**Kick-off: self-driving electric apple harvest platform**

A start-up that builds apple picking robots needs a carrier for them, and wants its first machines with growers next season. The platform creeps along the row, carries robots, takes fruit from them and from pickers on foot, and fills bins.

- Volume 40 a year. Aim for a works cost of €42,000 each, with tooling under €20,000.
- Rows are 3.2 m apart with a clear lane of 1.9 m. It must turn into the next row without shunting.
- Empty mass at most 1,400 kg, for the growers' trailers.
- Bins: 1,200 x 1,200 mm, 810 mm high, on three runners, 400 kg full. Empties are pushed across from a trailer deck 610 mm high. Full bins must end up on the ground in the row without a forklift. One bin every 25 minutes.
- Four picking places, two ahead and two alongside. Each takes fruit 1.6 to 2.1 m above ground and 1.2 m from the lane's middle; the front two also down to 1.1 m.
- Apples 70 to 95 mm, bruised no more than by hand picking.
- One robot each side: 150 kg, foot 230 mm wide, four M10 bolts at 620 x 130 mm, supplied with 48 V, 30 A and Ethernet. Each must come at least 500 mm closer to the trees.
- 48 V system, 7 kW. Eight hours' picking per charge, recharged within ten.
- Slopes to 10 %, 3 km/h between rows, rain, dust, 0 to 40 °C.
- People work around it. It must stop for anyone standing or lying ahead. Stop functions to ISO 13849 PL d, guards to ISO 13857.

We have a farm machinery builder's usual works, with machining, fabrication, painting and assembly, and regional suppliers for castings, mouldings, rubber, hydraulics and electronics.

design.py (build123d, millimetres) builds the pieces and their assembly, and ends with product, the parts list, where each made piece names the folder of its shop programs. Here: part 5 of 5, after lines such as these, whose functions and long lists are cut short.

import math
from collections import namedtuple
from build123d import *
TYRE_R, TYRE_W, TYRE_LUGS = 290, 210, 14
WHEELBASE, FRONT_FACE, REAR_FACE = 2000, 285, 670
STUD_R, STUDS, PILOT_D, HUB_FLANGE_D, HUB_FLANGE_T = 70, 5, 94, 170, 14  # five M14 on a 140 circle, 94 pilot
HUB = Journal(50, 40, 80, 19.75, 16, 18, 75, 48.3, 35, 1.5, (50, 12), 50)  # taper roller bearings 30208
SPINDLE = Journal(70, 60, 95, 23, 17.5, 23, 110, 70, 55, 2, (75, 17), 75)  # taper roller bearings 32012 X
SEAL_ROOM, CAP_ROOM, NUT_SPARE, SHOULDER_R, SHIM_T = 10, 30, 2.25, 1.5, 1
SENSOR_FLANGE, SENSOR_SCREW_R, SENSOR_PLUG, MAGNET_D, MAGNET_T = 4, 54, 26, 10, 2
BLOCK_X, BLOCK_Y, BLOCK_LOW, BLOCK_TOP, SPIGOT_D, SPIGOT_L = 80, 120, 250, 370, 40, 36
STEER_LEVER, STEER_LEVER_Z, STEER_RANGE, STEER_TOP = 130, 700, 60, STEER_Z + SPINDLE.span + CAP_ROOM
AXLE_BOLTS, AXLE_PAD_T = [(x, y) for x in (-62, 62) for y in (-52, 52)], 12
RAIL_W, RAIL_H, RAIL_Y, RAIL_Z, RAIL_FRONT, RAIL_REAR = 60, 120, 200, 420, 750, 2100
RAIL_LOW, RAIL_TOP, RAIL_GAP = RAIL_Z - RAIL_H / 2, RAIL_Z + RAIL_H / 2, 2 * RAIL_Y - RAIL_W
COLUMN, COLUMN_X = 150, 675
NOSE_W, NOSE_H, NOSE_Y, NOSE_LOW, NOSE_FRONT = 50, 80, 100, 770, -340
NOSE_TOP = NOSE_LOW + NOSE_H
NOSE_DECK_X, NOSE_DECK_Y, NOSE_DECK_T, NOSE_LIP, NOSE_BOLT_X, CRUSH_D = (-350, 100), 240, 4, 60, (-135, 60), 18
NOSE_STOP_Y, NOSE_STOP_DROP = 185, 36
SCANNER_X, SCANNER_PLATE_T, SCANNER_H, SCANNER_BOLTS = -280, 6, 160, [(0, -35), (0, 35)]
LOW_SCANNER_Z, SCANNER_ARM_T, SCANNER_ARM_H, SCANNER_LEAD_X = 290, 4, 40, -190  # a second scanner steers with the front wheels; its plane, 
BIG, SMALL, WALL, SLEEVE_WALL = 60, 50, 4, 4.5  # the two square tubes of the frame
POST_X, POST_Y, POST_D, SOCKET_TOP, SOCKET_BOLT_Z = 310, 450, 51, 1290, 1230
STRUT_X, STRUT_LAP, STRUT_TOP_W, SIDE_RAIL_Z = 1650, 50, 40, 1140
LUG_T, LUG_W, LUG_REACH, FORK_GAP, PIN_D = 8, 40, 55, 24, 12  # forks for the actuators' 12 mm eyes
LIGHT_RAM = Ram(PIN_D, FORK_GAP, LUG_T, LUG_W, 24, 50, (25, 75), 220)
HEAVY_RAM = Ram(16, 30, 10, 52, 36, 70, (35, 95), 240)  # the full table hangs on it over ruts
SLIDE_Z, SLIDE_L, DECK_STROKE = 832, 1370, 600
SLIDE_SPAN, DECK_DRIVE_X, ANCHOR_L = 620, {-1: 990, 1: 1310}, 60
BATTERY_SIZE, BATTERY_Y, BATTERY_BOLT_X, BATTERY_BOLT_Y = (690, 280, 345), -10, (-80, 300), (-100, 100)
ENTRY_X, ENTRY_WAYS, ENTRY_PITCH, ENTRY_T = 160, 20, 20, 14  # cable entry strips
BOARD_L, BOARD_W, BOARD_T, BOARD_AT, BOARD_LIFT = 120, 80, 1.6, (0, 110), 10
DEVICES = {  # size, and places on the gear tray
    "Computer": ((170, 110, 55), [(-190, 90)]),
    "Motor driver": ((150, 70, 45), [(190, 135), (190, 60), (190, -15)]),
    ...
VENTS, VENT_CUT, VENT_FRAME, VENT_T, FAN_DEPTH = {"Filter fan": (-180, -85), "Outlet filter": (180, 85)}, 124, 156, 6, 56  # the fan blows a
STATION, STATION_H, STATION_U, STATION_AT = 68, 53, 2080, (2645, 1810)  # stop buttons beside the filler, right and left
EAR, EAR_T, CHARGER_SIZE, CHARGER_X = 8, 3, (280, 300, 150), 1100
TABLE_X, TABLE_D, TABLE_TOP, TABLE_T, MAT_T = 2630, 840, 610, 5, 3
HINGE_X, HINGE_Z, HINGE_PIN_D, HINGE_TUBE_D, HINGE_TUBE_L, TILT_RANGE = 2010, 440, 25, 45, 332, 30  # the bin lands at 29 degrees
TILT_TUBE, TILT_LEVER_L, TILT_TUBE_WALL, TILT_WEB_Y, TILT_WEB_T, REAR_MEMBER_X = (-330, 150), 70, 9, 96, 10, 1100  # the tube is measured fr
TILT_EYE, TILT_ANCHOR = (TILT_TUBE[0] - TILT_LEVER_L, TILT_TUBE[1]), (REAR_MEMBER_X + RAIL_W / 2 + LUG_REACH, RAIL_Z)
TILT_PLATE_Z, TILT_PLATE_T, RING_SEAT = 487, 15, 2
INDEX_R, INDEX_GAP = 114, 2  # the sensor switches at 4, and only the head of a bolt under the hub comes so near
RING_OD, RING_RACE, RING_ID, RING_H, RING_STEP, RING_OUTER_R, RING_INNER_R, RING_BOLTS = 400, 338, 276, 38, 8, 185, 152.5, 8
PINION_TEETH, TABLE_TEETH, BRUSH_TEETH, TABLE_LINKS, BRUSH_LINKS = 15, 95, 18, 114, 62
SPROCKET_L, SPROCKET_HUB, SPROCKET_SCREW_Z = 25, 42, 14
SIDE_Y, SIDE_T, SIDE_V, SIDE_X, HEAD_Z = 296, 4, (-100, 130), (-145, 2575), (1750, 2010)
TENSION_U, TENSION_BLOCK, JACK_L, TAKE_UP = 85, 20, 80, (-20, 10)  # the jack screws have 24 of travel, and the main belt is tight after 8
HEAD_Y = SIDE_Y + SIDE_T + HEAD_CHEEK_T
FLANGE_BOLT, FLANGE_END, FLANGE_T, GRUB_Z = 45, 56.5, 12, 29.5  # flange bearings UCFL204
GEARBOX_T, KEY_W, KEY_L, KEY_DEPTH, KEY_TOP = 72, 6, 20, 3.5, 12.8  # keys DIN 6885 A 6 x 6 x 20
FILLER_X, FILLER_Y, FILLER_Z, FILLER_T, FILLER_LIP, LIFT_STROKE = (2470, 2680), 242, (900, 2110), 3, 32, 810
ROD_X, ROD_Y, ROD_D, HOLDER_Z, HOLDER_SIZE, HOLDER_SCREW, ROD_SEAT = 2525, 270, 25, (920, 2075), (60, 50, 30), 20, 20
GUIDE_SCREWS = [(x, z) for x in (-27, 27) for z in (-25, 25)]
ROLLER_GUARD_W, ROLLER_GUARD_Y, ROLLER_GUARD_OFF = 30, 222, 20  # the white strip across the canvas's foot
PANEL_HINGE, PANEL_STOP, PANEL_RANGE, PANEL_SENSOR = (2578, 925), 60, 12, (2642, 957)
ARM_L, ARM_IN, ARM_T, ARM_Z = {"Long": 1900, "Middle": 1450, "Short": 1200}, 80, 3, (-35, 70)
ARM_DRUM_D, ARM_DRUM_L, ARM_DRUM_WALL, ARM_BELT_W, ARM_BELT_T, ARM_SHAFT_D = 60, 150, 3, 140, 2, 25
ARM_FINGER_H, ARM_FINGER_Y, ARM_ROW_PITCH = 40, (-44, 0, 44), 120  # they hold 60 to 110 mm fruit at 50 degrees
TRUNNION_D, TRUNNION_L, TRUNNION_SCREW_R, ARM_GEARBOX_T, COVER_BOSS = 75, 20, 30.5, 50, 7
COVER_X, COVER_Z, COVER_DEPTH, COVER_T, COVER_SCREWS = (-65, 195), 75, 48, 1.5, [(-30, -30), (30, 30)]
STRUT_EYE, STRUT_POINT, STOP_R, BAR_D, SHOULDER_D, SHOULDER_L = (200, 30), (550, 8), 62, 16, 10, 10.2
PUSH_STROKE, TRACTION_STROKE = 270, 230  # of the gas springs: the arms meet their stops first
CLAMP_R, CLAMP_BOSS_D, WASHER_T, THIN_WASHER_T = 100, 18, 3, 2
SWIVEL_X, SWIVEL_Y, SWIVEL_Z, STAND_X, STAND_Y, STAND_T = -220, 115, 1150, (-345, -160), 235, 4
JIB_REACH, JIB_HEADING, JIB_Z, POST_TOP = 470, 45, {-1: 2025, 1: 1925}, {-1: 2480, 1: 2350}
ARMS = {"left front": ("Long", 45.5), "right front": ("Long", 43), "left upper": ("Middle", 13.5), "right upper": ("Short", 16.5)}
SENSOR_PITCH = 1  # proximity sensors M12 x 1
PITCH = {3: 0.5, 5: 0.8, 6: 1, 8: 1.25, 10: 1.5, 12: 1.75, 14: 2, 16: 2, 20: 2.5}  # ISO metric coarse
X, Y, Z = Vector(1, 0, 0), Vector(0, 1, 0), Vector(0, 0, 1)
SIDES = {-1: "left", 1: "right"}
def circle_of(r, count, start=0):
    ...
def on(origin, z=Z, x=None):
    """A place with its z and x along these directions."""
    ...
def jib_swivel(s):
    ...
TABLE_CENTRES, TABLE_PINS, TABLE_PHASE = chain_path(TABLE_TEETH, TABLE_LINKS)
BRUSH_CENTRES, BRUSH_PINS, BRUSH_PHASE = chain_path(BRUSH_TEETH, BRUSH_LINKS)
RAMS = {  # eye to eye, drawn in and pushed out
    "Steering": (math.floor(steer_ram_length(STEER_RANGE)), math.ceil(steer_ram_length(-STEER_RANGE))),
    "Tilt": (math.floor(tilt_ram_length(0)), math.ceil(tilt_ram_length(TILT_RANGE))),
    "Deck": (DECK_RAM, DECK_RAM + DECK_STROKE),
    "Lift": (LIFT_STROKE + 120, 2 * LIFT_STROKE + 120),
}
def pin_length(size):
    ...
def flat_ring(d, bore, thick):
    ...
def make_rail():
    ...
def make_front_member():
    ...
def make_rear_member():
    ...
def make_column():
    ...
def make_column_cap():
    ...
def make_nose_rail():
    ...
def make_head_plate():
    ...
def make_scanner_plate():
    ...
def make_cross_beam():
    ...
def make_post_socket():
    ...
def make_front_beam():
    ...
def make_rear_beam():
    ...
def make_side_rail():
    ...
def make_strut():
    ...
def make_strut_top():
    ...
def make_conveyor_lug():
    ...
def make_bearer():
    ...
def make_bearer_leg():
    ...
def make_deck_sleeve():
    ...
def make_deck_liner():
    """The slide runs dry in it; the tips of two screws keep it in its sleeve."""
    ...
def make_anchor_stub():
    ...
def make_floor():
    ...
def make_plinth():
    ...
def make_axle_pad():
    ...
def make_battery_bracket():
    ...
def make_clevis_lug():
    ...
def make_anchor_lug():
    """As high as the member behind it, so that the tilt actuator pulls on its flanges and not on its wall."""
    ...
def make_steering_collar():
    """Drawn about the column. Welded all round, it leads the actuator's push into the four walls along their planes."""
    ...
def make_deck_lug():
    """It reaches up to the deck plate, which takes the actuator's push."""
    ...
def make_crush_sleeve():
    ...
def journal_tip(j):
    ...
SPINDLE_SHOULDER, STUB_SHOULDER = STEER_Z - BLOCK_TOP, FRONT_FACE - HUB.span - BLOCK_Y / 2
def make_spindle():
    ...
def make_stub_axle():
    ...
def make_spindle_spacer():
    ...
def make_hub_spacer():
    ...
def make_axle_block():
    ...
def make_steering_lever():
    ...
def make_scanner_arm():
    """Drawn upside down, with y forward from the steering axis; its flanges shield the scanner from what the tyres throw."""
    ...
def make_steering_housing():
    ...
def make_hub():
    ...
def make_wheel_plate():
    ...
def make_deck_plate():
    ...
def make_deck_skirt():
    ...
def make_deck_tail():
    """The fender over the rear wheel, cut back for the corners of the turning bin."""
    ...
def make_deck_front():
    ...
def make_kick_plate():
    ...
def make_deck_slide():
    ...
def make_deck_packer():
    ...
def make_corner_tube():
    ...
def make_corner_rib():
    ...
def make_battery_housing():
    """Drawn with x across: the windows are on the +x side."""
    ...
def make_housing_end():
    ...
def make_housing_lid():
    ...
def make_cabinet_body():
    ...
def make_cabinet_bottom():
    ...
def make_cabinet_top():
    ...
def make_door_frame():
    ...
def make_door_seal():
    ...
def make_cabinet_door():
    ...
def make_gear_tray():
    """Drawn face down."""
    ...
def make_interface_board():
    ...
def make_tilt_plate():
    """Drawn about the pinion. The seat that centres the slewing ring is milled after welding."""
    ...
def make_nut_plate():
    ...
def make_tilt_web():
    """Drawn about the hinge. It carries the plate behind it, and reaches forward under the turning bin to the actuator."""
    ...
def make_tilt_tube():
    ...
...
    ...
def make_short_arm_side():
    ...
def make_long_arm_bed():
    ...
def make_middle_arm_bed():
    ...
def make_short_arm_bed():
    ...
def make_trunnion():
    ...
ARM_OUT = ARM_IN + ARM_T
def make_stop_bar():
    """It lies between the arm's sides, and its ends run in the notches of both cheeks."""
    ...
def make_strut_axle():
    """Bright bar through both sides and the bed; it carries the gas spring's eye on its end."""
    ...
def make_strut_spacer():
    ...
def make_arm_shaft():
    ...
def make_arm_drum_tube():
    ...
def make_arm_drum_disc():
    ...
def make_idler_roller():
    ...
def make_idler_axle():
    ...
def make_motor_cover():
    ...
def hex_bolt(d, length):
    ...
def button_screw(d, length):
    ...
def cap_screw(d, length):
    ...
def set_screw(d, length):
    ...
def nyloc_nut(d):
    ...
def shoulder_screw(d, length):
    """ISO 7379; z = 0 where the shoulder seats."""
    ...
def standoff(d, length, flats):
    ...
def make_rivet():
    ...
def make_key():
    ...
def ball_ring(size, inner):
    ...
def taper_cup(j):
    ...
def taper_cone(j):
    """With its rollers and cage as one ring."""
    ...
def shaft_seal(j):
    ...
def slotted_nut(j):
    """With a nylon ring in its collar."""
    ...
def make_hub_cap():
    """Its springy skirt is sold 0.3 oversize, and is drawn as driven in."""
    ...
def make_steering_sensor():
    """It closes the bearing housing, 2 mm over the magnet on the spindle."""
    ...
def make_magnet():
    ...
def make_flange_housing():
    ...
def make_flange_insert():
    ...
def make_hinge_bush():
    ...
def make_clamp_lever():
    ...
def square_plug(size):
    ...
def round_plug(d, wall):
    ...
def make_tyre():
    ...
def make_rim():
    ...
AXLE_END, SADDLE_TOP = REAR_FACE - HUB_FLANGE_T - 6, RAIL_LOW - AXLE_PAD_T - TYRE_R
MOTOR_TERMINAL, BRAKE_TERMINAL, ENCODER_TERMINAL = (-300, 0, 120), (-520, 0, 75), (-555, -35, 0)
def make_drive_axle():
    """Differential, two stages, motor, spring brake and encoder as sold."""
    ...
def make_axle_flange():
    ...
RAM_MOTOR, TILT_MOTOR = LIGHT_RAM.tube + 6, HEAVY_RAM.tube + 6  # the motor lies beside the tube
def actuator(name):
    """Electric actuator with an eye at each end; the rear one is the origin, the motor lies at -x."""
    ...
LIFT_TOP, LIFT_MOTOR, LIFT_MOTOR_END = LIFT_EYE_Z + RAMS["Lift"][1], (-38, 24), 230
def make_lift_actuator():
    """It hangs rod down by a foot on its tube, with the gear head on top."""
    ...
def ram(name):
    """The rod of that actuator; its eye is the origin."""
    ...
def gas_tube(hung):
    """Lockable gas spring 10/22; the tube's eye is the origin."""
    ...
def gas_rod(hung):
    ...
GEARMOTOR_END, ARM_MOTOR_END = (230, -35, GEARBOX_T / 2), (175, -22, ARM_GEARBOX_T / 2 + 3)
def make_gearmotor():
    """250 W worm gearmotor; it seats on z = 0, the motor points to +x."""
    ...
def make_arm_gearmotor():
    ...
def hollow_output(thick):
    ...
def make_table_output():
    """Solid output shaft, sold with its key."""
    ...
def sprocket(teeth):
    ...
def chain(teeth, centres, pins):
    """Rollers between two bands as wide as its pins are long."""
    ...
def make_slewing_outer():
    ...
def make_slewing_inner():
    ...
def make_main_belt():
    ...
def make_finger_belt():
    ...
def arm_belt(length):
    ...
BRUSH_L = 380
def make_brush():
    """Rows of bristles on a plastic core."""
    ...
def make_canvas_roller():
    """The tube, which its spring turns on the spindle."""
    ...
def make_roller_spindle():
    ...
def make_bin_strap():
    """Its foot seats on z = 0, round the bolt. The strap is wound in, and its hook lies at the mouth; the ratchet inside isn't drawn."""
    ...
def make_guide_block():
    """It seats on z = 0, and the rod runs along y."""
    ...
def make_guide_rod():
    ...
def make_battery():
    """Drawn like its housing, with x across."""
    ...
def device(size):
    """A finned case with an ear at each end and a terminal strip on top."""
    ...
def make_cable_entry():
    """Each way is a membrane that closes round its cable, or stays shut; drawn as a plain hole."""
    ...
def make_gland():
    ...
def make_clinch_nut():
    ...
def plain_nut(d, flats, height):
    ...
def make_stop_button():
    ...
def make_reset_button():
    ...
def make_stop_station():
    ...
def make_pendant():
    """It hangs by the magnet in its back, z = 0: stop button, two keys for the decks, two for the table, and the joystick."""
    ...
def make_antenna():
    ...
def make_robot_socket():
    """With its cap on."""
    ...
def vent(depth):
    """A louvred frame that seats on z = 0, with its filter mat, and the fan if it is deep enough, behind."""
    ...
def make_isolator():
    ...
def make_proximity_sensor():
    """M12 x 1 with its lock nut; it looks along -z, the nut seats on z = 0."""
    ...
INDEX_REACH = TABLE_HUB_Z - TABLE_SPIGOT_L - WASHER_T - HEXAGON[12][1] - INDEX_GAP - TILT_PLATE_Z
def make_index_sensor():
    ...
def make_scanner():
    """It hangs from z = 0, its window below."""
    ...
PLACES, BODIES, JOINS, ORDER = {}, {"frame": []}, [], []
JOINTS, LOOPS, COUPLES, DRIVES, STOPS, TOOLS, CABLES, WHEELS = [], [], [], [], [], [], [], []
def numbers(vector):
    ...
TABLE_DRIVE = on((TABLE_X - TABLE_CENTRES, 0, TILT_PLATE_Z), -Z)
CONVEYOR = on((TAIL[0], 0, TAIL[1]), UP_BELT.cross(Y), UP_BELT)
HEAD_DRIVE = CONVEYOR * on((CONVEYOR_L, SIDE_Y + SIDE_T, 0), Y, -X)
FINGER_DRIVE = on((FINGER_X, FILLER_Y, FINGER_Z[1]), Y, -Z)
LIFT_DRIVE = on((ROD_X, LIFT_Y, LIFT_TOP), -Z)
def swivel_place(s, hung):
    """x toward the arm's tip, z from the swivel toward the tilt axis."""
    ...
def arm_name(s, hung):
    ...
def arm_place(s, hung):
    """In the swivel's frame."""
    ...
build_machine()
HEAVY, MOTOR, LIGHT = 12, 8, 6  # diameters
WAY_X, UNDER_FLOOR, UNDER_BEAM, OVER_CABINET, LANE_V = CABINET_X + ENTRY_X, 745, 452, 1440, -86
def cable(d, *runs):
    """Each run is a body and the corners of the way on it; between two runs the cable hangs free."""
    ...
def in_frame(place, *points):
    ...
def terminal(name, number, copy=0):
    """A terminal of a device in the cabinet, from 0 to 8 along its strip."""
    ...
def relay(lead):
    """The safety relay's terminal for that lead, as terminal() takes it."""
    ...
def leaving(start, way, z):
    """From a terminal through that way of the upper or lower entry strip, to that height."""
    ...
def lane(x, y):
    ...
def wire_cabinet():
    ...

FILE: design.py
def wire_chassis():
    x, _, z = Vector(MOTOR_TERMINAL) + (WHEELBASE, 0, TYRE_R)
    for number, (way, ahead) in enumerate(((-90, 30), (-70, 0), (-50, -30))):
        cable(HEAVY, [*leaving(terminal("Inverter", number), way, UNDER_BEAM), (x + ahead, way, UNDER_BEAM), (x + ahead, -25, z)])
    x, _, z = Vector(BRAKE_TERMINAL) + (WHEELBASE, 0, TYRE_R)
    cable(MOTOR, [*leaving(terminal("Inverter", 3), 70, UNDER_BEAM), (x + 10, 0, z + 45), (x + 10, 0, z)])
    x, y, z = Vector(ENCODER_TERMINAL) + (WHEELBASE, 0, TYRE_R)
    cable(LIGHT, [*leaving(terminal(*relay("axle encoder")), -170, RAIL_TOP + 100), (x, -140, RAIL_TOP + 30), (x, -140, z), (x, y, z)])
    y, z = SPINDLE.shaft / 2 + 8, LOW_SCANNER_Z + SCANNER_ARM_T + 28  # a loop beside the spindle takes up the steering
    cable(MOTOR, [*leaving(terminal(*relay("low scanner")), 170, UNDER_FLOOR), (110, 170, UNDER_FLOOR), (110, 80, UNDER_FLOOR - 20), (110, 80, UNDER_FLOOR - 70)],
          ["steering", (0, y, 560), (0, y, BLOCK_TOP + 15), (-70, y, BLOCK_TOP + 15), (-70, y, z), (SCANNER_LEAD_X, 0, z), (SCANNER_LEAD_X, 0, z - 70), (SCANNER_X + 52, 0, z - 70)])
    y = -STEER_LEVER - RAM_MOTOR
    cable(MOTOR, [*leaving(terminal("Motor driver", 3), -150, STEER_LEVER_Z), (COLUMN_X + 90, -150, STEER_LEVER_Z)], ["steering actuator", (COLUMN_X, y, STEER_LEVER_Z), (COLUMN_X - 25, y, STEER_LEVER_Z)])
    z = STEER_TOP + SENSOR_PLUG
    cable(LIGHT, [*leaving(terminal("Interface board", 4), 150, UNDER_FLOOR), (200, 150, UNDER_FLOOR), (200, 0, UNDER_FLOOR), (200, 0, z), (32, 0, z)])
    for s in SIDES:
        x, y = DECK_DRIVE_X[s] - s * RAM_MOTOR, s * (LIGHT_RAM.length - RAIL_Y + SMALL / 2 + LUG_REACH)
        cable(MOTOR, [*leaving(terminal("Motor driver", 5 + s, 2), s * 130, UNDER_FLOOR), (x, s * 130, UNDER_FLOOR), (x, s * 130, UNDER_FLOOR + 35)], [f"{SIDES[s]} deck actuator", (x, y + s * 5, SLIDE_Z), (x, y, SLIDE_Z)])
    rod = Vector(HINGE_X + TILT_EYE[0] - TILT_ANCHOR[0], 0, HINGE_Z + TILT_EYE[1] - TILT_ANCHOR[1])
    lead = in_frame(on((TILT_ANCHOR[0], 0, TILT_ANCHOR[1]), rod, rod.cross(Y)), (-TILT_MOTOR, TILT_MOTOR / 2 + 27, 65), (-TILT_MOTOR, TILT_MOTOR / 2, 65))
    cable(MOTOR, [*leaving(terminal("Motor driver", 5, 2), -110, lead[0].Z), (lead[0].X + 70, -110, lead[0].Z)], ["tilt actuator", *lead])
    end, = in_frame(TABLE_DRIVE, GEARMOTOR_END)
    sensor, low = (TABLE_X + INDEX_R, 0, TILT_PLATE_Z - 14), end.Z - 20
    for d, start, way, y, lead in (
        (MOTOR, terminal("Motor driver", 7), 110, 89, [(HINGE_X + 150, 89, end.Z), (end.X + 50, 89, end.Z), (end.X + 50, end.Y, end.Z), end]),
        (LIGHT, terminal("Interface board", 5), 90, 77, [(HINGE_X + 150, 77, low), (sensor[0], 77, low), (sensor[0], 0, low), sensor]),
    ):  # between the webs, and over the hinge
        cable(d, [*leaving(start, way, UNDER_BEAM), (STRUT_X, way, UNDER_BEAM), (STRUT_X + 100, y, UNDER_BEAM), (HINGE_X - 160, y, UNDER_BEAM)], ["table tilt", (HINGE_X, y, HINGE_Z + 40), (HINGE_X + 50, y, HINGE_Z + 40), *lead])


def outside(start, way, y, x):
    """Out of the cabinet's top and along it, then up beside the belt's return run, and along the conveyor to x."""
    return [*leaving(start, way, OVER_CABINET), (WAY_X, y, OVER_CABINET), lane(WAY_X, y), lane(x, y)]


def along_ledge(start, way, y):
    return outside(start, way, y, -190)


def arm_lead(s, hung):
    """The last run of an arm's cable, into the back of its gear motor."""
    y = (s if hung else -s) * (ARM_OUT + TRUNNION_L + 5)
    return [f"{arm_name(s, hung)} tilt", *in_frame(swivel_place(s, hung) * arm_place(s, hung), (-80, y, 0), (-42, y, 0))]


def wire_conveyors():
    for s in SIDES:
        cable(LIGHT, [*along_ledge(terminal("Motor driver", 4 + s, 1), s * 130, s * 285), (-190, s * 285, 1130)],
              [f"{arm_name(s, False)} swing", (-290, s * 300, SWIVEL_Z + 110), (-290, s * 295, SWIVEL_Z + 130)], arm_lead(s, False))
        z = NOSE_TOP + NOSE_DECK_T - NOSE_STOP_DROP
        cable(LIGHT, [*along_ledge(terminal(*relay(f"{SIDES[s]} nose")), s * 110, s * 272), (-190, s * 272, UNDER_FLOOR), (-190, s * NOSE_STOP_Y, UNDER_FLOOR), (-190, s * NOSE_STOP_Y, z), (NOSE_DECK_X[0] + 45, s * NOSE_STOP_Y, z)])
        y, z, x, (swivel_x, swivel_y) = s * (POST_Y - 24), JIB_Z[s] - 12, POST_X + 50, jib_swivel(s)
        jib = Vector(swivel_x - x, swivel_y - y).normalized() * (JIB_REACH - 280) + (x, y, z)
        cable(LIGHT, [*leaving(terminal("Motor driver", 5 + s, 1), s * 150, OVER_CABINET), (WAY_X, y, OVER_CABINET), (WAY_X, y, SIDE_RAIL_Z + 20), (x, y, SIDE_RAIL_Z + 20), (x, y, z), jib],
              [f"{arm_name(s, True)} swing", (swivel_x - 40, swivel_y + s * 130, z - 130), (swivel_x - 40, swivel_y + s * 130, z - 180)], arm_lead(s, True))
    z = NOSE_LOW - 60
    for s, start in ((1, ("Computer", 4)), (-1, relay("scanner"))):
        cable(LIGHT, [*along_ledge(terminal(*start), s * 90, s * 259), (-190, s * 259, z), (-190, s * 15, z), (SCANNER_X + 52, s * 15, z)])
    end, under = in_frame(CONVEYOR, (STATION_U, 320, -STATION / 2), (STATION_U, 320, LANE_V))
    cable(LIGHT, [*outside(terminal(*relay("right station")), -10, end.Y, under.X), end])
    (x, z), y, low = STATION_AT, -HEAD_Y - 14, HEAD_Z[0] - 8
    cable(LIGHT, [*outside(terminal(*relay("left station")), -30, -285, 2200), (2290, -285, low - 40), (2340, y, low - 35), (2430, y, low), (x, y, low), (x, y, z - STATION / 2)])
    end, back = in_frame(HEAD_DRIVE, GEARMOTOR_END, (GEARMOTOR_END[0] + 50, *GEARMOTOR_END[1:]))
    cable(MOTOR, [*outside(terminal("Motor driver", 6), 70, 350, back.X - 80), back, end])
    end, = in_frame(LIFT_DRIVE, (*LIFT_MOTOR, LIFT_MOTOR_END))
    cable(MOTOR, [*outside(terminal("Motor driver", 5), 50, end.Y, end.X), end])
    motor, = in_frame(FINGER_DRIVE, GEARMOTOR_END)
    x, z = PANEL_SENSOR
    for d, start, way, y, lead in (
        (MOTOR, terminal("Motor driver", 4), 30, 340, [(motor.X, 340, 1320), (motor.X, motor.Y, 1320), motor]),
        (LIGHT, terminal("Interface board", 6), 10, 331, [(x, 340, 1300), (x, 305, 1300), (x, 305, z), (x, FILLER_Y + 32, z)]),
    ):  # a loop outside the lift actuator takes up the filler's stroke
        cable(d, [*outside(start, way, y, ROD_X - 110), lane(ROD_X - 40, y + 52), lane(ROD_X + 60, y + 52)], ["filler lift", *lead])


wire_cabinet()
wire_chassis()
wire_conveyors()


# ---------------------------------------------------------------- what each piece is
# All foam has closed cells. Bolts are of class 8.8; those that go into a tapped hole, and all set screws, go in with medium thread locker.
S235, S355, AL, AL_SHEET, AL_BAR = "mild steel S235", "structural steel S355", "aluminium 6063-T6", "aluminium 5052-H32", "aluminium 6061-T6"
RED, DARK, PALE, GREY, WHITE, BLACK, BLUE, ZINC = "#b5221b paint", "#33201d paint", "#c3c9c0 paint", "#a9aeb0 paint", "#ecefea paint", "#1c1c1e paint", "#1c3594 paint", "zinc steel"
MADE = {
    (S355, DARK): ["Rail", "Front member", "Column", "Spindle", "Stub axle", "Axle block", "Steering housing", "Clevis lug", "Anchor lug", "Rear member", "Battery bracket", "Steering collar"],
    (S235, DARK): ["Column cap", "Head plate", "Scanner plate", "Bearer", "Bearer leg", "Deck sleeve", "Anchor stub", "Floor", "Plinth", "Axle pad", "Steering lever", "Scanner arm"],
    (S355, RED): ["Nose rail", "Crush sleeve"],
    (S235, RED): ["Cross beam", "Post socket", "Front beam", "Rear beam", "Side rail", "Strut", "Strut top", "Conveyor lug", "Left side", "Right side", "Belt pan", "Chute", "Tension block", "Cable ledge", "Canvas bar",
                  "Left filler side", "Right filler side", "Rod holder", "Lift fork", "Head tie", "Head cheek", "Tail guard", "Belt cover"],
    (S355, GREY): ["Hub", "Left post", "Right post", "Swivel pin", "Clamp boss", "Standing cheek", "Hanging cheek", "Stand top", "Jib sleeve"],
    (S235, GREY): ["Wheel plate", "Nose deck", "Stand wall", "Stand web", "Yoke base", "Jib gusset"],
    (S355, PALE): ["Deck plate", "Kick plate", "Deck slide"],
    (S235, PALE): ["Deck skirt", "Deck tail", "Deck front", "Deck lug", "Deck packer", "Corner tube", "Corner rib", "Battery housing", "Housing end", "Housing lid", "Head guard"],
    (S235, WHITE): ["Cabinet body", "Cabinet bottom", "Cabinet top", "Door frame", "Cabinet door", "Gear tray"],
    (S355, BLACK): ["Jib plate", "Jib tube", "Tilt lever", "Tilt tube", "Tilt web", "Hinge tube", "Table top", "Table arm"],
    (S235, BLACK): ["Tilt plate", "Table guard", "Table rib", "Table hub", "Table pan", "Table sprocket", "Brush arm", "Chain guard"],
    (S235, BLUE): ["Level panel", "Left flap bracket", "Right flap bracket"],
    (S235, ZINC): ["Drum tube", "Drum disc", "Arm drum tube", "Arm drum disc", "Filler tie", "Nut plate", "Swivel washer", "Strut spacer"],
    (S355, ZINC): ["Tail shaft", "Head shaft", "Top shaft", "Chain shaft", "Arm shaft", "Trunnion", "Stop bar", "Strut axle"],
    (S235, "bright steel"): ["Spindle spacer", "Hub spacer"],
    ("stainless steel 304", "stainless steel"): ["Hinge pin", "Idler axle"],
    (AL, "aluminium"): ["Long arm bed", "Middle arm bed", "Short arm bed", "Skirt strip", "Clamp strip"],
    (AL_SHEET, "aluminium"): ["Long arm side", "Middle arm side", "Short arm side", "Hood"],
    (AL, WHITE): ["Roller guard"],
    (AL_SHEET, PALE): ["Motor cover"],
    (AL_BAR, "aluminium"): ["Swivel housing", "Idler roller"],
    ("acetal (POM)", "white plastic"): ["Tilt bush"],
    ("HDPE", "black plastic"): ["Deck liner"],
    ("rubber NBR", "black rubber"): ["Friction pad"],
    ("rubber EPDM", "black rubber"): ["Table mat"],
    ("rubber NBR", "#1f5fd6 rubber"): ["Transfer lip"],
    ("PP", "#1f66e0 plastic"): ["Skirt"],
    ("foam", "#1f5fd6 foam"): ["Side cushion", "Chute pad", "Chute rim"],
    ("foam", "#1c3594 foam"): ["Panel pad", "Under pad", "Ear pad", "Left flap pad", "Right flap pad"],
    ("foam", "black foam"): ["Door seal"],
    ("fabric", "#14997f fabric"): ["Canvas"],
    ("fabric", "#1c46b8 fabric"): ["Hood flap"],
    ("ASA", "#1c3594 plastic"): ["Left flap", "Right flap"],
    ("FR4", "green"): ["Interface board"],
}


def thread(d, start, end, male=False, pitch=None):
    start, end = [(0, 0, p) if isinstance(p, (int, float)) else p for p in (start, end)]
    return {"male": male, "d": d, "pitch": pitch or PITCH[d], "from": numbers(start), "to": numbers(end)}


def threads(d, points, start, end):
    return [thread(d, (x, y, start), (x, y, end)) for x, y in points]


def sold(name, material, finish, grams, tapped_holes=()):
    return {"bought": name, "material": material, "finish": finish, "grams": grams, **({"threads": list(tapped_holes)} if tapped_holes else {})}


WHEEL = "wheel 7.00x12, five holes on 140, with tractor tyre 23x8.50-12, 6 ply, 900 kg"
AXLE = "electric drive axle: 48 V 5 kW AC motor, spring-applied brake, encoder with a second, safety-rated output, 90:1 gearbox with differential, taper roller hubs"
FLANGE_UNIT, SLEWING = "two-bolt flange bearing with a 20 mm insert and one grub screw, bolt centres 90", "sealed four-point ball slewing ring bearing 400 x 276 x 46"
GEARMOTOR, ARM_MOTOR = "worm gear motor 48 V 250 W, 60:1, 25 N m, hollow shaft 20", "worm gear motor 48 V 60 W, 50:1, 5 N m, hollow shaft 20"
SPRING_ROLLER = "spring roller 52 x 478 for a roll-up cover, 60 N, 8 turns, M8 ends"
TABLE_MOTOR = "worm gear motor 48 V 250 W, 60:1, 25 N m, keyed shaft 20"
ACTUATORS = {"Steering": (8000, 35, 7500, 1500), "Tilt": (25000, 10, 13500, 2300), "Deck": (2500, 50, 5000, 1400), "Lift": (1500, 20, 4500, 1700)}  # N, mm/s, grams of body and rod
BOUGHT = {
    "Tyre": sold(WHEEL, "rubber", "black rubber", 9500),
    "Rim": sold(WHEEL, "steel", "#9c1a24 paint", 6000),
    "Drive axle": sold(AXLE, "cast iron", BLACK, 105000, threads(16, [(x, s * RAIL_Y + y) for s in SIDES for x, y in AXLE_BOLTS], SADDLE_TOP, SADDLE_TOP - 26)),
    "Axle flange": sold(AXLE, "steel", GREY, 5000, threads(14, circle_of(STUD_R, STUDS), 0, -HUB_FLANGE_T)),
    "Hub cap": sold("grease cap 80", "steel", BLACK, 90),
    "Steering sensor": sold("absolute Hall angle sensor 24 V, 0 to 10 V out, in a bearing cap 95 with its own O-ring, IP67", "aluminium", "black plastic", 300),
    "Magnet": {"bought": "MAGNET 10x2"},  # magnetised across
    "Flange bearing": sold(FLANGE_UNIT, "cast iron", "green paint", 390),
    "Flange insert": sold(FLANGE_UNIT, "bearing steel 100Cr6", "bright steel", 72, [thread(6, (0, 14.1, GRUB_Z), (0, 10, GRUB_Z))]),
    "Slewing outer": sold(SLEWING, "steel", "blackened steel", 9800),
    "Slewing inner": sold(SLEWING, "steel", "blackened steel", 9200, threads(10, circle_of(RING_INNER_R, RING_BOLTS, 22.5), RING_H + RING_STEP, RING_STEP)),
    "Hinge bush": sold("flanged sintered bush 25 x 32 x 25, flange 39 x 3.5", "sintered bronze", "bronze", 61),
    "Gearmotor": sold(GEARMOTOR, "aluminium", GREY, 4800),
    "Gearmotor output": sold(GEARMOTOR, "steel", "steel", 700),
    "Table gearmotor": sold(TABLE_MOTOR, "aluminium", GREY, 4800),

    "Table output": sold(TABLE_MOTOR, "steel", "steel", 1000),
    "Arm gearmotor": sold(ARM_MOTOR, "aluminium", BLACK, 1700, threads(5, COVER_SCREWS, ARM_GEARBOX_T + COVER_BOSS, ARM_GEARBOX_T + COVER_BOSS - 10)),
    "Arm output": sold(ARM_MOTOR, "steel", "steel", 400),
    "Pinion": sold("chain wheel for 08B-1, z 15, hub 42, finished bore 20 H7 with keyway", "steel C45", "steel", 270, [thread(6, (0, SPROCKET_HUB / 2, SPROCKET_SCREW_Z), (0, 10, SPROCKET_SCREW_Z))]),
    "Brush sprocket": sold("chain wheel for 08B-1, z 18, hub 42, finished bore 20 H7 with keyway", "steel C45", "steel", 330, [thread(6, (0, SPROCKET_HUB / 2, SPROCKET_SCREW_Z), (0, 10, SPROCKET_SCREW_Z))]),
    "Table chain": sold(f"roller chain 08B-1, {TABLE_LINKS} pitches, with connecting link", "steel", "grey steel", 1010),
    "Brush chain": sold(f"roller chain 08B-1, {BRUSH_LINKS} pitches, with connecting link", "steel", "grey steel", 550),
    "Main belt": sold("food-grade conveyor belt 380 x 3 with soft cleats at 100, closed in place by its lacing", "rubber", "#1f5fd6 rubber", 9500),
    "Finger belt": sold("food-grade elevator belt 380 x 3 with rubber fingers 115 x 18, 80 Shore A, closed in place by its lacing", "rubber", "#4a4644 rubber", 6100),
    "Brush": sold("cylinder brush 220 x 380, soft bristles, steel collar with bore 20", "PP", "black plastic", 1500, [thread(6, (0, 18, BRUSH_L / 2 + 8), (0, 10, BRUSH_L / 2 + 8))]),
    "Canvas roller": sold(SPRING_ROLLER, "aluminium", "white plastic", 550),
    "Roller spindle": sold(SPRING_ROLLER, "steel", ZINC, 450, [thread(8, s * (FILLER_Y - FILLER_T), s * (FILLER_Y - FILLER_T - 18)) for s in SIDES]),
    "Bin strap": sold("self-winding ratchet strap 25 x 3000 with hook, LC 400 daN, bolt-on foot for M10", "steel", BLACK, 650),
    "Guide rod": sold("hard-chromed guide rod 25 h6 x 1165", "hardened shaft steel", "chrome", 4490),
    "Guide block": sold("housed linear ball bush 25, block 76 x 67 x 51.5, 980 N", "aluminium", "aluminium", 600, threads(8, GUIDE_SCREWS, 0, 18)),
    "Clamp lever": sold("adjustable clamping lever M10 x 25, lever 78 mm, zinc", "zinc", BLACK, 141, [thread(10, 0, -25, True)]),
    "Clinch nut": {"bought": "CLINCH M5", "finish": ZINC},
    "Rivet": {"bought": "RIVET 5x6", "material": "aluminium", "finish": "aluminium"},
    "Key": sold("parallel key DIN6885 A 6 x 6 x 20", "steel C45", "steel", 5.3),
    "Large washer M8": sold("large washer ISO7093 M8, 8.4 x 24 x 2", "steel", ZINC, 6.2),
    "Large washer": sold("large washer ISO7093 M12, 13 x 37 x 3", "steel", ZINC, 22),
    "Shoulder screw 10x10": sold("shoulder screw 10 x 10, M8, ISO 7379, class 12.9", "steel", "blackened steel", 20, [thread(8, 0, -13, True)]),
    "Fork pin": sold("shoulder screw 12 x 40, M10, ISO 7379, class 12.9", "steel", "blackened steel", 60, [thread(10, 0, -16, True)]),
    "Tilt pin": sold("shoulder screw 16 x 50, M12, ISO 7379, class 12.9", "steel", "blackened steel", 130, [thread(12, 0, -18, True)]),
    "Standoff M3x10": sold("hexagon standoff M3 x 10, male-female", "brass", "brass", 2, [thread(3, 0, -6, True), thread(3, BOARD_LIFT, 2)]),
    "Standoff M6x20": sold("hexagon standoff M6 x 20, male-female", "steel", ZINC, 13, [thread(6, 0, -6, True), thread(6, ROLLER_GUARD_OFF, ROLLER_GUARD_OFF - 8)]),
    "Standoff M6x45": sold("hexagon standoff M6 x 45, male-female", "steel", ZINC, 29, [thread(6, 0, -6, True), thread(6, 45, 37)]),
    "Plug 50": sold("tube plug 50 x 50", "HDPE", "black plastic", 14),
    "Plug 60": sold("tube plug 60 x 60", "HDPE", "black plastic", 20),
    "Plug 45": sold("tube plug, round, 45, for a 27 bore", "HDPE", "black plastic", 10),
    "Post plug": sold("tube plug, round, 51", "HDPE", "light grey plastic", 12),
    "Battery": sold("LiFePO4 battery 48 V 105 Ah with protection board, thermistor, contactor and fuse, IP67", "steel", "#18281c paint", 58000, threads(10, [(y, x) for x in BATTERY_BOLT_X for y in BATTERY_BOLT_Y], 0, 22)),
    "Isolator": sold("battery master switch 48 V, red handle, 22 mm hole, IP67", "PA6", "red plastic", 220, [thread(22, 0, -13, True, 1.5)]),
    "Stop button": sold("emergency stop button 22 mm, 40 mm head, twist release, 2 NC", "PA6", "red plastic", 56, [thread(22, 0, -13, True, 1.5)]),
    "Stop station": sold("emergency stop button in a case 68 x 68, 40 mm head, twist release, 2 NC, IP66", "PC", "light grey plastic", 190),
    "Reset button": sold("push button 22 mm, blue, flush, 1 NO, IP67", "PA6", "blue plastic", 40, [thread(22, 0, -13, True, 1.5)]),
    "Pendant": sold("hand pendant 24 V with joystick, four keys, CAN; three-position enabling switch and emergency stop, each on two wired channels; magnet back, 6 m spiral lead, IP65", "PA6", "grey plastic", 900),
    "Antenna": sold("puck antenna 2.4 and 5 GHz, M20 stud, with its seal and coax lead, IP67", "ABS", "black plastic", 70, [thread(20, 0, -9, True, 1.5)]),
    "Robot socket": sold("hybrid panel socket M23, 2 x 30 A, Ethernet and four signal contacts, with a cap that bridges the stop loop, IP67", "brass", "nickel", 80, [thread(20, 0, -9, True, 1.5)]),
    "Filter fan": sold("filter fan 24 V 6 W, 55 m3/h, cut-out 124, with its seal, IP54", "ABS", "light grey plastic", 600),
    "Outlet filter": sold("outlet filter, cut-out 124, with its seal, IP54", "ABS", "light grey plastic", 180),
    "Switch nut": sold("lock nut M22x1.5", "PA6", "grey plastic", 4, [thread(22, 0, 6, pitch=1.5)]),
    "Gland": sold("cable gland M20 x 1.5, cable 7 to 13 mm, nylon, IP68", "PA6", "light grey plastic", 13, [thread(20, 0, -9, True, 1.5)]),
    "Gland nut": sold("lock nut M20x1.5", "PA6", "light grey plastic", 2, [thread(20, 0, 6, pitch=1.5)]),
    "Cable entry": sold(f"cable entry plate with {ENTRY_WAYS} sealing grommets and strain relief, IP65", "rubber", "black rubber", 230),
    "Panel sensor": sold("inductive proximity sensor M12x1, 24 V, with lock nut", "brass", "nickel", 35, [thread(12, 0, -FILLER_T, True, SENSOR_PITCH)]),
    "Index sensor": sold("inductive proximity sensor M12x1, flush, range 4 mm, PNP normally open, 24 V, with lock nut", "brass", "nickel", 50, [thread(12, 0, -INDEX_REACH, True, SENSOR_PITCH)]),
    "Scanner": sold("outdoor safety laser scanner 24 V 8 W, PL d, 275 degrees, protective field 4 m, two OSSD outputs and Ethernet, IP67", "aluminium", BLACK, 1100, threads(6, SCANNER_BOLTS, 0, -12)),
    "Charger": sold("isolated battery charger 48 V 30 A with its own fused mains inlet, earth stud and two drive-interlock contacts, IP66", "aluminium", BLACK, 7000),
    "Computer": sold("fanless computer 24 V 30 W with Ethernet, CAN and radio", "aluminium", "aluminium", 1300),
    "Motor driver": sold("five-channel DC motor driver 48 V, 20 A a channel, fused, CAN, two-channel safe-torque-off input", "aluminium", BLACK, 600),
    "Converter": sold("DC-DC converter 48 V to 24 V 15 A, with fused outlets", "aluminium", "aluminium", 900),
    "Safety relay": sold("configurable safety relay 24 V, PL e, 16 two-channel inputs, speed and direction monitor, 6 timed outputs, contactor feedback, monitored manual reset", "PA6", "yellow plastic", 550),
    "Inverter": sold("traction inverter 48 V 275 A on a finned heat sink, with brake output, CAN, two-channel safe-torque-off input", "aluminium", BLACK, 2400),
    "Contactor": sold("main contactor 48 V 400 A with mirror contact, coil 24 V", "PA6", "black plastic", 700),
    "Precharge resistor": sold("wirewound resistor 22 ohm 100 W in an aluminium case", "aluminium", "aluminium", 120),
    "Main fuse": sold("fuse box: 200 A main, 40 A charger, 15 A converter, with negative bar", "PA6", "black plastic", 400),
    "Branch fuses": sold("fuse box: three 40 A and two 30 A fuses, with negative bar", "PA6", "black plastic", 250),
}
for kind, (force, speed, body_grams, rod_grams) in ACTUATORS.items():
    title = f"electric linear actuator 48 V, {force} N, {speed} mm/s, stroke {RAMS[kind][1] - RAMS[kind][0]:.0f}, self-locking, with end switches and Hall feedback"
    title += ", safety nut, holds 50 kN" * (kind == "Tilt")
    BOUGHT[f"{kind} actuator"], BOUGHT[f"{kind} ram"] = sold(title, "aluminium", WHITE if kind == "Lift" else BLACK, body_grams), sold(title, "stainless steel", "chrome", rod_grams)
for kind, title in (("Push", f"rigidly lockable gas spring 10/22 with eyes, stroke {PUSH_STROKE}, 500 N"), ("Traction", f"rigidly lockable gas traction spring 10/22 with eyes, stroke {TRACTION_STROKE}, 300 N")):
    BOUGHT[f"{kind} gas tube"], BOUGHT[f"{kind} gas rod"] = sold(title, "steel", BLACK, 310), sold(title, "steel", "chrome", 240)
for kind, length in ARM_L.items():
    around = round(2 * length + math.pi * ARM_DRUM_D, -1)
    BOUGHT[f"{kind} arm belt"] = sold(f"food-grade conveyor belt {ARM_BELT_W} x 2 x {around:.0f} with rubber fingers {ARM_FINGER_H}, closed in place by its lacing", "rubber", "#10141f rubber" if kind == "Long" else "#1c3594 rubber", round(0.44 * around))
for ring, grams in (("outer", 105), ("inner", 55)):
    BOUGHT[f"Bearing 6007 {ring}"] = sold("sealed deep groove ball bearing 6007-2RS, 35 x 62 x 14", "bearing steel 100Cr6", "ground steel", grams)
for ring, grams in (("outer", 70), ("inner", 40)):
    BOUGHT[f"Bearing 6204 {ring}"] = sold("sealed deep groove ball bearing 6204-2RS, 20 x 47 x 14", "bearing steel 100Cr6", "ground steel", grams)
PLANNED = {}
for kind, j, shaft, shoulder, (cup, cone, seal, nut, shim) in (("Hub", HUB, "Stub axle", STUB_SHOULDER, (139, 281, 35, 75, 5.5)), ("Spindle", SPINDLE, "Spindle", SPINDLE_SHOULDER, (160, 430, 40, 240, 12.5))):
    title = f"tapered roller bearing ISO 355, {j.bore} x {j.outside} x {j.width}, cup and cone assembly"
    BOUGHT[f"{kind} bearing cup"], BOUGHT[f"{kind} bearing cone"] = [sold(title, "bearing steel 100Cr6", "ground steel", grams) for grams in (cup, cone)]
    BOUGHT[f"{kind} seal"] = sold(f"shaft seal {j.shaft} x {j.outside} x 8 A", "rubber NBR", "black rubber", seal)
    BOUGHT[f"{kind} nut"] = sold(f"slotted nyloc nut GUK M{j.thread}x{j.pitch}, with nylon insert", "steel", ZINC, nut, [thread(j.thread, 0, j.nut[1], pitch=j.pitch)])
    BOUGHT[f"{kind} shim"] = sold(f"shim rings DIN 988 {j.bore} x {j.shim}, packed to 1 to 1.8 in steps of 0.05", "steel", "bright steel", shim)
    PLANNED[shaft] = thread(j.thread, shoulder + j.span + j.width - 1 + 2 * j.pitch, shoulder + journal_tip(j), True, j.pitch)
STANDARDS = {"Bolt": "ISO4017", "Screw": "ISO7380", "Cap screw": "ISO4762", "Set screw": "ISO4026", "Nut": "ISO7040", "Thin nut": "ISO4035", "Lock nut": "ISO4032"}


def piece(name):
    for (material, finish), names in MADE.items():
        if name in names:
            return {"folder": name.lower().replace(" ", "_"), "material": material, "finish": finish, **({"threads": [PLANNED[name]]} if name in PLANNED else {})}
    if name in BOUGHT:
        return BOUGHT[name]
    kind, _, size = name.rpartition(" ")
    return {"bought": "BEARING " + kind.split()[1]} if name.startswith("Bearing") else {"bought": f"{STANDARDS[kind]} {size}", "finish": ZINC}


def copies(name, shape):
    return [place * shape for place in PLACES[name]]


if __name__ == "__main__":
    assembly = Compound(children=[
        *copies("Rail", make_rail()),  # Rail
        *copies("Front member", make_front_member()),  # Front member
        *copies("Rear member", make_rear_member()),  # Rear member
        *copies("Clevis lug", make_clevis_lug()),  # Clevis lug
        *copies("Anchor lug", make_anchor_lug()),  # Anchor lug
        *copies("Axle pad", make_axle_pad()),  # Axle pad
        *copies("Battery bracket", make_battery_bracket()),  # Battery bracket
        *copies("Column", make_column()),  # Column
        *copies("Steering collar", make_steering_collar()),  # Steering collar
        *copies("Column cap", make_column_cap()),  # Column cap
        *copies("Nose rail", make_nose_rail()),  # Nose rail
        *copies("Crush sleeve", make_crush_sleeve()),  # Crush sleeve
        *copies("Head plate", make_head_plate()),  # Head plate
        *copies("Scanner plate", make_scanner_plate()),  # Scanner plate
        *copies("Bearer leg", make_bearer_leg()),  # Bearer leg
        *copies("Bearer", make_bearer()),  # Bearer
        *copies("Anchor stub", make_anchor_stub()),  # Anchor stub
        *copies("Deck sleeve", make_deck_sleeve()),  # Deck sleeve
        *copies("Deck liner", make_deck_liner()),  # Deck liner
        *copies("Floor", make_floor()),  # Floor
        *copies("Plinth", make_plinth()),  # Plinth
        *copies("Cross beam", make_cross_beam()),  # Cross beam
        *copies("Post socket", make_post_socket()),  # Post socket
        *copies("Strut", make_strut()),  # Strut
        *copies("Strut top", make_strut_top()),  # Strut top
        *copies("Side rail", make_side_rail()),  # Side rail
        *copies("Front beam", make_front_beam()),  # Front beam
        *copies("Conveyor lug", make_conveyor_lug()),  # Conveyor lug
        *copies("Rear beam", make_rear_beam()),  # Rear beam
        *copies("Plug 60", square_plug(BIG)),  # Plug 60
        *copies("Plug 50", square_plug(SMALL)),  # Plug 50
        *copies("Steering housing", make_steering_housing()),  # Steering housing
        *copies("Spindle bearing cup", taper_cup(SPINDLE)),  # Spindle bearing cup
        *copies("Spindle bearing cone", taper_cone(SPINDLE)),  # Spindle bearing cone
        *copies("Spindle spacer", make_spindle_spacer()),  # Spindle spacer
        *copies("Spindle shim", flat_ring(SPINDLE.shim, SPINDLE.bore + 0.1, SHIM_T)),  # Spindle shim
        *copies("Spindle seal", shaft_seal(SPINDLE)),  # Spindle seal
        *copies("Bolt M10x35", hex_bolt(10, 35)),  # Bolt M10x35
        *copies("Axle block", make_axle_block()),  # Axle block
        *copies("Spindle", make_spindle()),  # Spindle
        *copies("Stub axle", make_stub_axle()),  # Stub axle
        *copies("Steering lever", make_steering_lever()),  # Steering lever
        *copies("Scanner arm", make_scanner_arm()),  # Scanner arm
        *copies("Spindle nut", slotted_nut(SPINDLE)),  # Spindle nut
        *copies("Magnet", make_magnet()),  # Magnet
        *copies("Steering sensor", make_steering_sensor()),  # Steering sensor
        *copies("Screw M5x12", button_screw(5, 12)),  # Screw M5x12
        *copies("Steering actuator", actuator("Steering")),  # Steering actuator
        *copies("Steering ram", ram("Steering")),  # Steering ram
        *copies("Fork pin", shoulder_screw(PIN_D, pin_length(LIGHT_RAM))),  # Fork pin
        *copies("Nut M10", nyloc_nut(10)),  # Nut M10
        *copies("Hub", make_hub()),  # Hub
        *copies("Hub bearing cup", taper_cup(HUB)),  # Hub bearing cup
        *copies("Hub bearing cone", taper_cone(HUB)),  # Hub bearing cone
        *copies("Hub spacer", make_hub_spacer()),  # Hub spacer
        *copies("Hub shim", flat_ring(HUB.shim, HUB.bore + 0.1, SHIM_T)),  # Hub shim
        *copies("Hub seal", shaft_seal(HUB)),  # Hub seal
        *copies("Hub nut", slotted_nut(HUB)),  # Hub nut
        *copies("Hub cap", make_hub_cap()),  # Hub cap
        *copies("Tyre", make_tyre()),  # Tyre
        *copies("Rim", make_rim()),  # Rim
        *copies("Wheel plate", make_wheel_plate()),  # Wheel plate
        *copies("Bolt M14x25", hex_bolt(14, 25)),  # Bolt M14x25
        *copies("Drive axle", make_drive_axle()),  # Drive axle
        *copies("Axle flange", make_axle_flange()),  # Axle flange
        *copies("Bolt M16x35", hex_bolt(16, 35)),  # Bolt M16x35
        *copies("Battery housing", make_battery_housing()),  # Battery housing
        *copies("Housing end", make_housing_end()),  # Housing end
        *copies("Clinch nut", make_clinch_nut()),  # Clinch nut
        *copies("Isolator", make_isolator()),  # Isolator
        *copies("Switch nut", plain_nut(22, 27, 6)),  # Switch nut
        *copies("Gland", make_gland()),  # Gland
        *copies("Gland nut", plain_nut(20, 26, 6)),  # Gland nut
        *copies("Battery", make_battery()),  # Battery
        *copies("Housing lid", make_housing_lid()),  # Housing lid
        *copies("Screw M5x8", button_screw(5, 8)),  # Screw M5x8
        *copies("Bolt M10x20", hex_bolt(10, 20)),  # Bolt M10x20
        *copies("Deck plate", make_deck_plate()),  # Deck plate
        *copies("Deck packer", make_deck_packer()),  # Deck packer
        *copies("Deck skirt", make_deck_skirt()),  # Deck skirt
        *copies("Deck front", make_deck_front()),  # Deck front
        *copies("Deck tail", make_deck_tail()),  # Deck tail
        *copies("Corner tube", make_corner_tube()),  # Corner tube
        *copies("Corner rib", make_corner_rib()),  # Corner rib
        *copies("Kick plate", make_kick_plate()),  # Kick plate
        *copies("Deck slide", make_deck_slide()),  # Deck slide
        *copies("Deck lug", make_deck_lug()),  # Deck lug
        *copies("Deck actuator", actuator("Deck")),  # Deck actuator
        *copies("Deck ram", ram("Deck")),  # Deck ram
        *copies("Cabinet body", make_cabinet_body()),  # Cabinet body
        *copies("Gear tray", make_gear_tray()),  # Gear tray
        *copies("Cabinet bottom", make_cabinet_bottom()),  # Cabinet bottom
        *copies("Cable entry", make_cable_entry()),  # Cable entry
        *copies("Screw M5x20", button_screw(5, 20)),  # Screw M5x20
        *copies("Cabinet top", make_cabinet_top()),  # Cabinet top
        *copies("Door frame", make_door_frame()),  # Door frame
        *copies("Bolt M8x20", hex_bolt(8, 20)),  # Bolt M8x20
        *copies("Nut M8", nyloc_nut(8)),  # Nut M8
        *copies("Computer", device(DEVICES["Computer"][0])),  # Computer
        *copies("Motor driver", device(DEVICES["Motor driver"][0])),  # Motor driver
        *copies("Converter", device(DEVICES["Converter"][0])),  # Converter
        *copies("Safety relay", device(DEVICES["Safety relay"][0])),  # Safety relay
        *copies("Inverter", device(DEVICES["Inverter"][0])),  # Inverter
        *copies("Contactor", device(DEVICES["Contactor"][0])),  # Contactor
        *copies("Precharge resistor", device(DEVICES["Precharge resistor"][0])),  # Precharge resistor
        *copies("Main fuse", device(DEVICES["Main fuse"][0])),  # Main fuse
        *copies("Branch fuses", device(DEVICES["Branch fuses"][0])),  # Branch fuses
        *copies("Standoff M3x10", standoff(3, BOARD_LIFT, 5.5)),  # Standoff M3x10
        *copies("Interface board", make_interface_board()),  # Interface board
        *copies("Screw M3x6", button_screw(3, 6)),  # Screw M3x6
        *copies("Stop button", make_stop_button()),  # Stop button
        *copies("Reset button", make_reset_button()),  # Reset button
        *copies("Robot socket", make_robot_socket()),  # Robot socket
        *copies("Pendant", make_pendant()),  # Pendant
        *copies("Antenna", make_antenna()),  # Antenna
        *copies("Cabinet door", make_cabinet_door()),  # Cabinet door
        *copies("Filter fan", vent(FAN_DEPTH)),  # Filter fan
        *copies("Outlet filter", vent(FAN_DEPTH / 4)),  # Outlet filter
        *copies("Door seal", make_door_seal()),  # Door seal
        *copies("Screw M5x10", button_screw(5, 10)),  # Screw M5x10
        *copies("Charger", device(CHARGER_SIZE)),  # Charger
        *copies("Hinge tube", make_hinge_tube()),  # Hinge tube
        *copies("Tilt tube", make_tilt_tube()),  # Tilt tube
        *copies("Tilt lever", make_tilt_lever()),  # Tilt lever
        *copies("Tilt web", make_tilt_web()),  # Tilt web
        *copies("Tilt plate", make_tilt_plate()),  # Tilt plate
        *copies("Table guard", make_table_guard()),  # Table guard
        *copies("Hinge bush", make_hinge_bush()),  # Hinge bush
        *copies("Table gearmotor", make_gearmotor()),  # Table gearmotor
        *copies("Table output", make_table_output()),  # Table output
        *copies("Nut plate", make_nut_plate()),  # Nut plate
        *copies("Bolt M10x100", hex_bolt(10, 100)),  # Bolt M10x100
        *copies("Slewing outer", make_slewing_outer()),  # Slewing outer
        *copies("Slewing inner", make_slewing_inner()),  # Slewing inner
        *copies("Cap screw M10x40", cap_screw(10, 40)),  # Cap screw M10x40
        *copies("Index sensor", make_index_sensor()),  # Index sensor
        *copies("Hinge pin", make_hinge_pin()),  # Hinge pin
        *copies("Large washer", flat_ring(37, 13, WASHER_T)),  # Large washer
        *copies("Bolt M12x20", hex_bolt(12, 20)),  # Bolt M12x20
        *copies("Tilt actuator", actuator("Tilt")),  # Tilt actuator
        *copies("Tilt ram", ram("Tilt")),  # Tilt ram
        *copies("Tilt pin", shoulder_screw(HEAVY_RAM.pin, pin_length(HEAVY_RAM))),  # Tilt pin
        *copies("Pinion", sprocket(PINION_TEETH)),  # Pinion
        *copies("Set screw M6x10", set_screw(6, 10)),  # Set screw M6x10
        *copies("Table top", make_table_top()),  # Table top
        *copies("Table mat", make_table_mat()),  # Table mat
        *copies("Table arm", make_table_arm()),  # Table arm
        *copies("Table hub", make_table_hub()),  # Table hub
        *copies("Table rib", make_table_rib()),  # Table rib
        *copies("Table pan", make_table_pan()),  # Table pan
        *copies("Bin strap", make_bin_strap()),  # Bin strap
        *copies("Bolt M10x25", hex_bolt(10, 25)),  # Bolt M10x25
        *copies("Table sprocket", make_table_sprocket()),  # Table sprocket
        *copies("Bolt M10x30", hex_bolt(10, 30)),  # Bolt M10x30
        *copies("Table chain", chain(TABLE_TEETH, TABLE_CENTRES, TABLE_PINS)),  # Table chain
        *copies("Scanner", make_scanner()),  # Scanner
        *copies("Screw M6x16", button_screw(6, 16)),  # Screw M6x16
        *copies("Screw M6x12", button_screw(6, 12)),  # Screw M6x12
        *copies("Nose deck", make_nose_deck()),  # Nose deck
        *copies("Stand wall", make_stand_wall()),  # Stand wall
        *copies("Stand web", make_stand_web()),  # Stand web
        *copies("Stand top", make_stand_top()),  # Stand top
        *copies("Swivel housing", make_swivel_housing()),  # Swivel housing
        *copies("Bearing 6007 outer", ball_ring("6007", False)),  # Bearing 6007 outer
        *copies("Bearing 6007 inner", ball_ring("6007", True)),  # Bearing 6007 inner
        *copies("Screw M6x25", button_screw(6, 25)),  # Screw M6x25
        *copies("Trunnion", make_trunnion()),  # Trunnion
        *copies("Bearing 6204 outer", ball_ring("6204", False)),  # Bearing 6204 outer
        *copies("Bearing 6204 inner", ball_ring("6204", True)),  # Bearing 6204 inner
        *copies("Long arm side", make_long_arm_side()),  # Long arm side
        *copies("Long arm bed", make_long_arm_bed()),  # Long arm bed
        *copies("Stop bar", make_stop_bar()),  # Stop bar
        *copies("Idler roller", make_idler_roller()),  # Idler roller
        *copies("Bearing 6202 outer", ball_ring("6202", False)),  # Bearing 6202 outer
        *copies("Bearing 6202 inner", ball_ring("6202", True)),  # Bearing 6202 inner
        *copies("Idler axle", make_idler_axle()),  # Idler axle
        *copies("Rivet", make_rivet()),  # Rivet
        *copies("Large washer M8", flat_ring(24, 8.4, THIN_WASHER_T)),  # Large washer M8
        *copies("Bolt M8x16", hex_bolt(8, 16)),  # Bolt M8x16
        *copies("Arm shaft", make_arm_shaft()),  # Arm shaft
        *copies("Arm drum disc", make_arm_drum_disc()),  # Arm drum disc
        *copies("Arm drum tube", make_arm_drum_tube()),  # Arm drum tube
        *copies("Key", make_key()),  # Key
        *copies("Tilt bush", make_tilt_bush()),  # Tilt bush
        *copies("Standing cheek", make_standing_cheek()),  # Standing cheek
        *copies("Yoke base", make_yoke_base()),  # Yoke base
        *copies("Swivel pin", make_swivel_pin()),  # Swivel pin
        *copies("Clamp boss", make_clamp_boss()),  # Clamp boss
        *copies("Friction pad", make_friction_pad()),  # Friction pad
        *copies("Arm gearmotor", make_arm_gearmotor()),  # Arm gearmotor
        *copies("Arm output", hollow_output(ARM_GEARBOX_T)),  # Arm output
        *copies("Cap screw M5x60", cap_screw(5, 60)),  # Cap screw M5x60
        *copies("Motor cover", make_motor_cover()),  # Motor cover
        *copies("Strut axle", make_strut_axle()),  # Strut axle
        *copies("Strut spacer", make_strut_spacer()),  # Strut spacer
        *copies("Push gas tube", gas_tube(False)),  # Push gas tube
        *copies("Push gas rod", gas_rod(False)),  # Push gas rod
        *copies("Shoulder screw 10x10", shoulder_screw(SHOULDER_D, SHOULDER_L)),  # Shoulder screw 10x10
        *copies("Thin nut M8", plain_nut(8, 13, 4)),  # Thin nut M8
        *copies("Long arm belt", arm_belt(ARM_L["Long"])),  # Long arm belt
        *copies("Swivel washer", make_swivel_washer()),  # Swivel washer
        *copies("Nut M20", nyloc_nut(20)),  # Nut M20
        *copies("Clamp lever", make_clamp_lever()),  # Clamp lever
        *copies("Left side", make_left_side()),  # Left side
        *copies("Belt pan", make_belt_pan()),  # Belt pan
        *copies("Chute", make_chute()),  # Chute
        *copies("Canvas bar", make_canvas_bar()),  # Canvas bar
        *copies("Right side", make_right_side()),  # Right side
        *copies("Head tie", make_head_tie()),  # Head tie
        *copies("Head cheek", make_head_cheek()),  # Head cheek
        *copies("Tension block", make_tension_block()),  # Tension block
        *copies("Cable ledge", make_cable_ledge()),  # Cable ledge
        *copies("Chute pad", make_chute_pad()),  # Chute pad
        *copies("Chute rim", make_chute_rim()),  # Chute rim
        *copies("Transfer lip", make_transfer_lip()),  # Transfer lip
        *copies("Tail shaft", make_tail_shaft()),  # Tail shaft
        *copies("Drum disc", make_drum_disc()),  # Drum disc
        *copies("Drum tube", make_drum_tube()),  # Drum tube
        *copies("Flange bearing", make_flange_housing()),  # Flange bearing
        *copies("Flange insert", make_flange_insert()),  # Flange insert
        *copies("Set screw M6x5", set_screw(6, 5)),  # Set screw M6x5
        *copies("Head shaft", make_head_shaft()),  # Head shaft
        *copies("Gearmotor", make_gearmotor()),  # Gearmotor
        *copies("Gearmotor output", hollow_output(GEARBOX_T)),  # Gearmotor output
        *copies("Bolt M8x80", hex_bolt(8, JACK_L)),  # Bolt M8x80
        *copies("Lock nut M8", plain_nut(8, 13, 6.8)),  # Lock nut M8
        *copies("Main belt", make_main_belt()),  # Main belt
        *copies("Tail guard", make_tail_guard()),  # Tail guard
        *copies("Belt cover", make_belt_cover()),  # Belt cover
        *copies("Side cushion", make_side_cushion()),  # Side cushion
        *copies("Skirt", make_skirt()),  # Skirt
        *copies("Skirt strip", make_skirt_strip()),  # Skirt strip
        *copies("Hood", make_hood()),  # Hood
        *copies("Stop station", make_stop_station()),  # Stop station
        *copies("Hood flap", make_hood_flap()),  # Hood flap
        *copies("Clamp strip", make_clamp_strip()),  # Clamp strip
        *copies("Bolt M12x30", hex_bolt(12, 30)),  # Bolt M12x30
        *copies("Nut M12", nyloc_nut(12)),  # Nut M12
        *copies("Rod holder", make_rod_holder()),  # Rod holder
        *copies("Lift fork", make_lift_fork()),  # Lift fork
        *copies("Guide rod", make_guide_rod()),  # Guide rod
        *copies("Guide block", make_guide_block()),  # Guide block
        *copies("Right filler side", make_right_filler_side()),  # Right filler side
        *copies("Screw M8x16", button_screw(8, 16)),  # Screw M8x16
        *copies("Filler tie", make_filler_tie()),  # Filler tie
        *copies("Canvas roller", make_canvas_roller()),  # Canvas roller
        *copies("Roller spindle", make_roller_spindle()),  # Roller spindle
        *copies("Top shaft", make_top_shaft()),  # Top shaft
        *copies("Chain shaft", make_chain_shaft()),  # Chain shaft
        *copies("Brush arm", make_brush_arm()),  # Brush arm
        *copies("Brush", make_brush()),  # Brush
        *copies("Left filler side", make_left_filler_side()),  # Left filler side
        *copies("Brush sprocket", sprocket(BRUSH_TEETH)),  # Brush sprocket
        *copies("Brush chain", chain(BRUSH_TEETH, BRUSH_CENTRES, BRUSH_PINS)),  # Brush chain
        *copies("Standoff M6x45", standoff(6, 45, 10)),  # Standoff M6x45
        *copies("Chain guard", make_chain_guard()),  # Chain guard
        *copies("Screw M6x8", button_screw(6, 8)),  # Screw M6x8
        *copies("Level panel", make_level_panel()),  # Level panel
        *copies("Panel pad", make_panel_pad()),  # Panel pad
        *copies("Under pad", make_under_pad()),  # Under pad
        *copies("Ear pad", make_ear_pad()),  # Ear pad
        *copies("Panel sensor", make_proximity_sensor()),  # Panel sensor
        *copies("Finger belt", make_finger_belt()),  # Finger belt
        *copies("Canvas", make_canvas()),  # Canvas
        *copies("Standoff M6x20", standoff(6, ROLLER_GUARD_OFF, 10)),  # Standoff M6x20
        *copies("Roller guard", make_roller_guard()),  # Roller guard
        *copies("Head guard", make_head_guard()),  # Head guard
        *copies("Bolt M8x30", hex_bolt(8, 30)),  # Bolt M8x30
        *copies("Lift actuator", make_lift_actuator()),  # Lift actuator
        *copies("Lift ram", ram("Lift")),  # Lift ram
        *copies("Bolt M8x35", hex_bolt(8, 35)),  # Bolt M8x35
        *copies("Right post", make_right_post()),  # Right post
        *copies("Bolt M12x80", hex_bolt(12, 80)),  # Bolt M12x80
        *copies("Jib plate", make_jib_plate()),  # Jib plate
        *copies("Jib sleeve", make_jib_sleeve()),  # Jib sleeve
        *copies("Jib tube", make_jib_tube()),  # Jib tube
        *copies("Jib gusset", make_jib_gusset()),  # Jib gusset
        *copies("Short arm side", make_short_arm_side()),  # Short arm side
        *copies("Short arm bed", make_short_arm_bed()),  # Short arm bed
        *copies("Hanging cheek", make_hanging_cheek()),  # Hanging cheek
        *copies("Traction gas tube", gas_tube(True)),  # Traction gas tube
        *copies("Traction gas rod", gas_rod(True)),  # Traction gas rod
        *copies("Short arm belt", arm_belt(ARM_L["Short"])),  # Short arm belt
        *copies("Right flap", make_right_flap()),  # Right flap
        *copies("Right flap pad", make_right_flap_pad()),  # Right flap pad
        *copies("Right flap bracket", make_right_flap_bracket()),  # Right flap bracket
        *copies("Screw M5x16", button_screw(5, 16)),  # Screw M5x16
        *copies("Post plug", round_plug(POST_D, WALL)),  # Post plug
        *copies("Plug 45", round_plug(HINGE_TUBE_D, TILT_TUBE_WALL)),  # Plug 45

        *copies("Left post", make_left_post()),  # Left post
        *copies("Middle arm side", make_middle_arm_side()),  # Middle arm side
        *copies("Middle arm bed", make_middle_arm_bed()),  # Middle arm bed
        *copies("Middle arm belt", arm_belt(ARM_L["Middle"])),  # Middle arm belt
        *copies("Left flap", make_left_flap()),  # Left flap
        *copies("Left flap pad", make_left_flap_pad()),  # Left flap pad
        *copies("Left flap bracket", make_left_flap_bracket()),  # Left flap bracket
    ])

    product = {
        "name": "Electric orchard harvest platform, carrier for apple picking robots",
        "yearly": 40,
        "pieces": {name: piece(name) for name in PLACES},
        "bodies": BODIES,
        "joins": JOINS,
        "joints": JOINTS,
        "stops": STOPS,
        "loops": LOOPS,
        "couples": COUPLES,
        "drives": DRIVES,
        "tools": TOOLS,
        "slings": [["Canvas-1", "frame", "canvas roller"]],
        "rolls": {"along": [-1, 0, 0], "wheels": WHEELS},
        "cables": CABLES,
        "order": ORDER,
        "carries": [{"on": [tool["on"]], "newtons": round(9.81 * tool["payload_kg"])} for tool in TOOLS],
        "show": [
            {"move": {"left upper swing": 90, "right upper swing": 90, "left front swing": 30, "right front swing": 30}, "seconds": 1},
            {"move": {"left front tilt": -45, "right front tilt": -45, "left upper tilt": 15, "right upper tilt": 10, "left deck": DECK_STROKE, "right deck": DECK_STROKE}, "seconds": 1.2},
            {"move": {"roll": 600, "filler lift": LIFT_STROKE, "turntable": 360, "main belt": 720, "finger belt": 720, **{f"{arm} belt": 900 for arm in ARMS}}, "seconds": 2, "steady": True},
            {"move": {"table tilt": TILT_RANGE}, "seconds": 0.8},
            {"move": {"roll": 1200}, "seconds": 0.6},
            {"move": {"table tilt": 0, "steering": 35}, "seconds": 0.8},
        ],
        "spec": {"grams": 1200000, "volts": 48, "watts": 7000},
    }
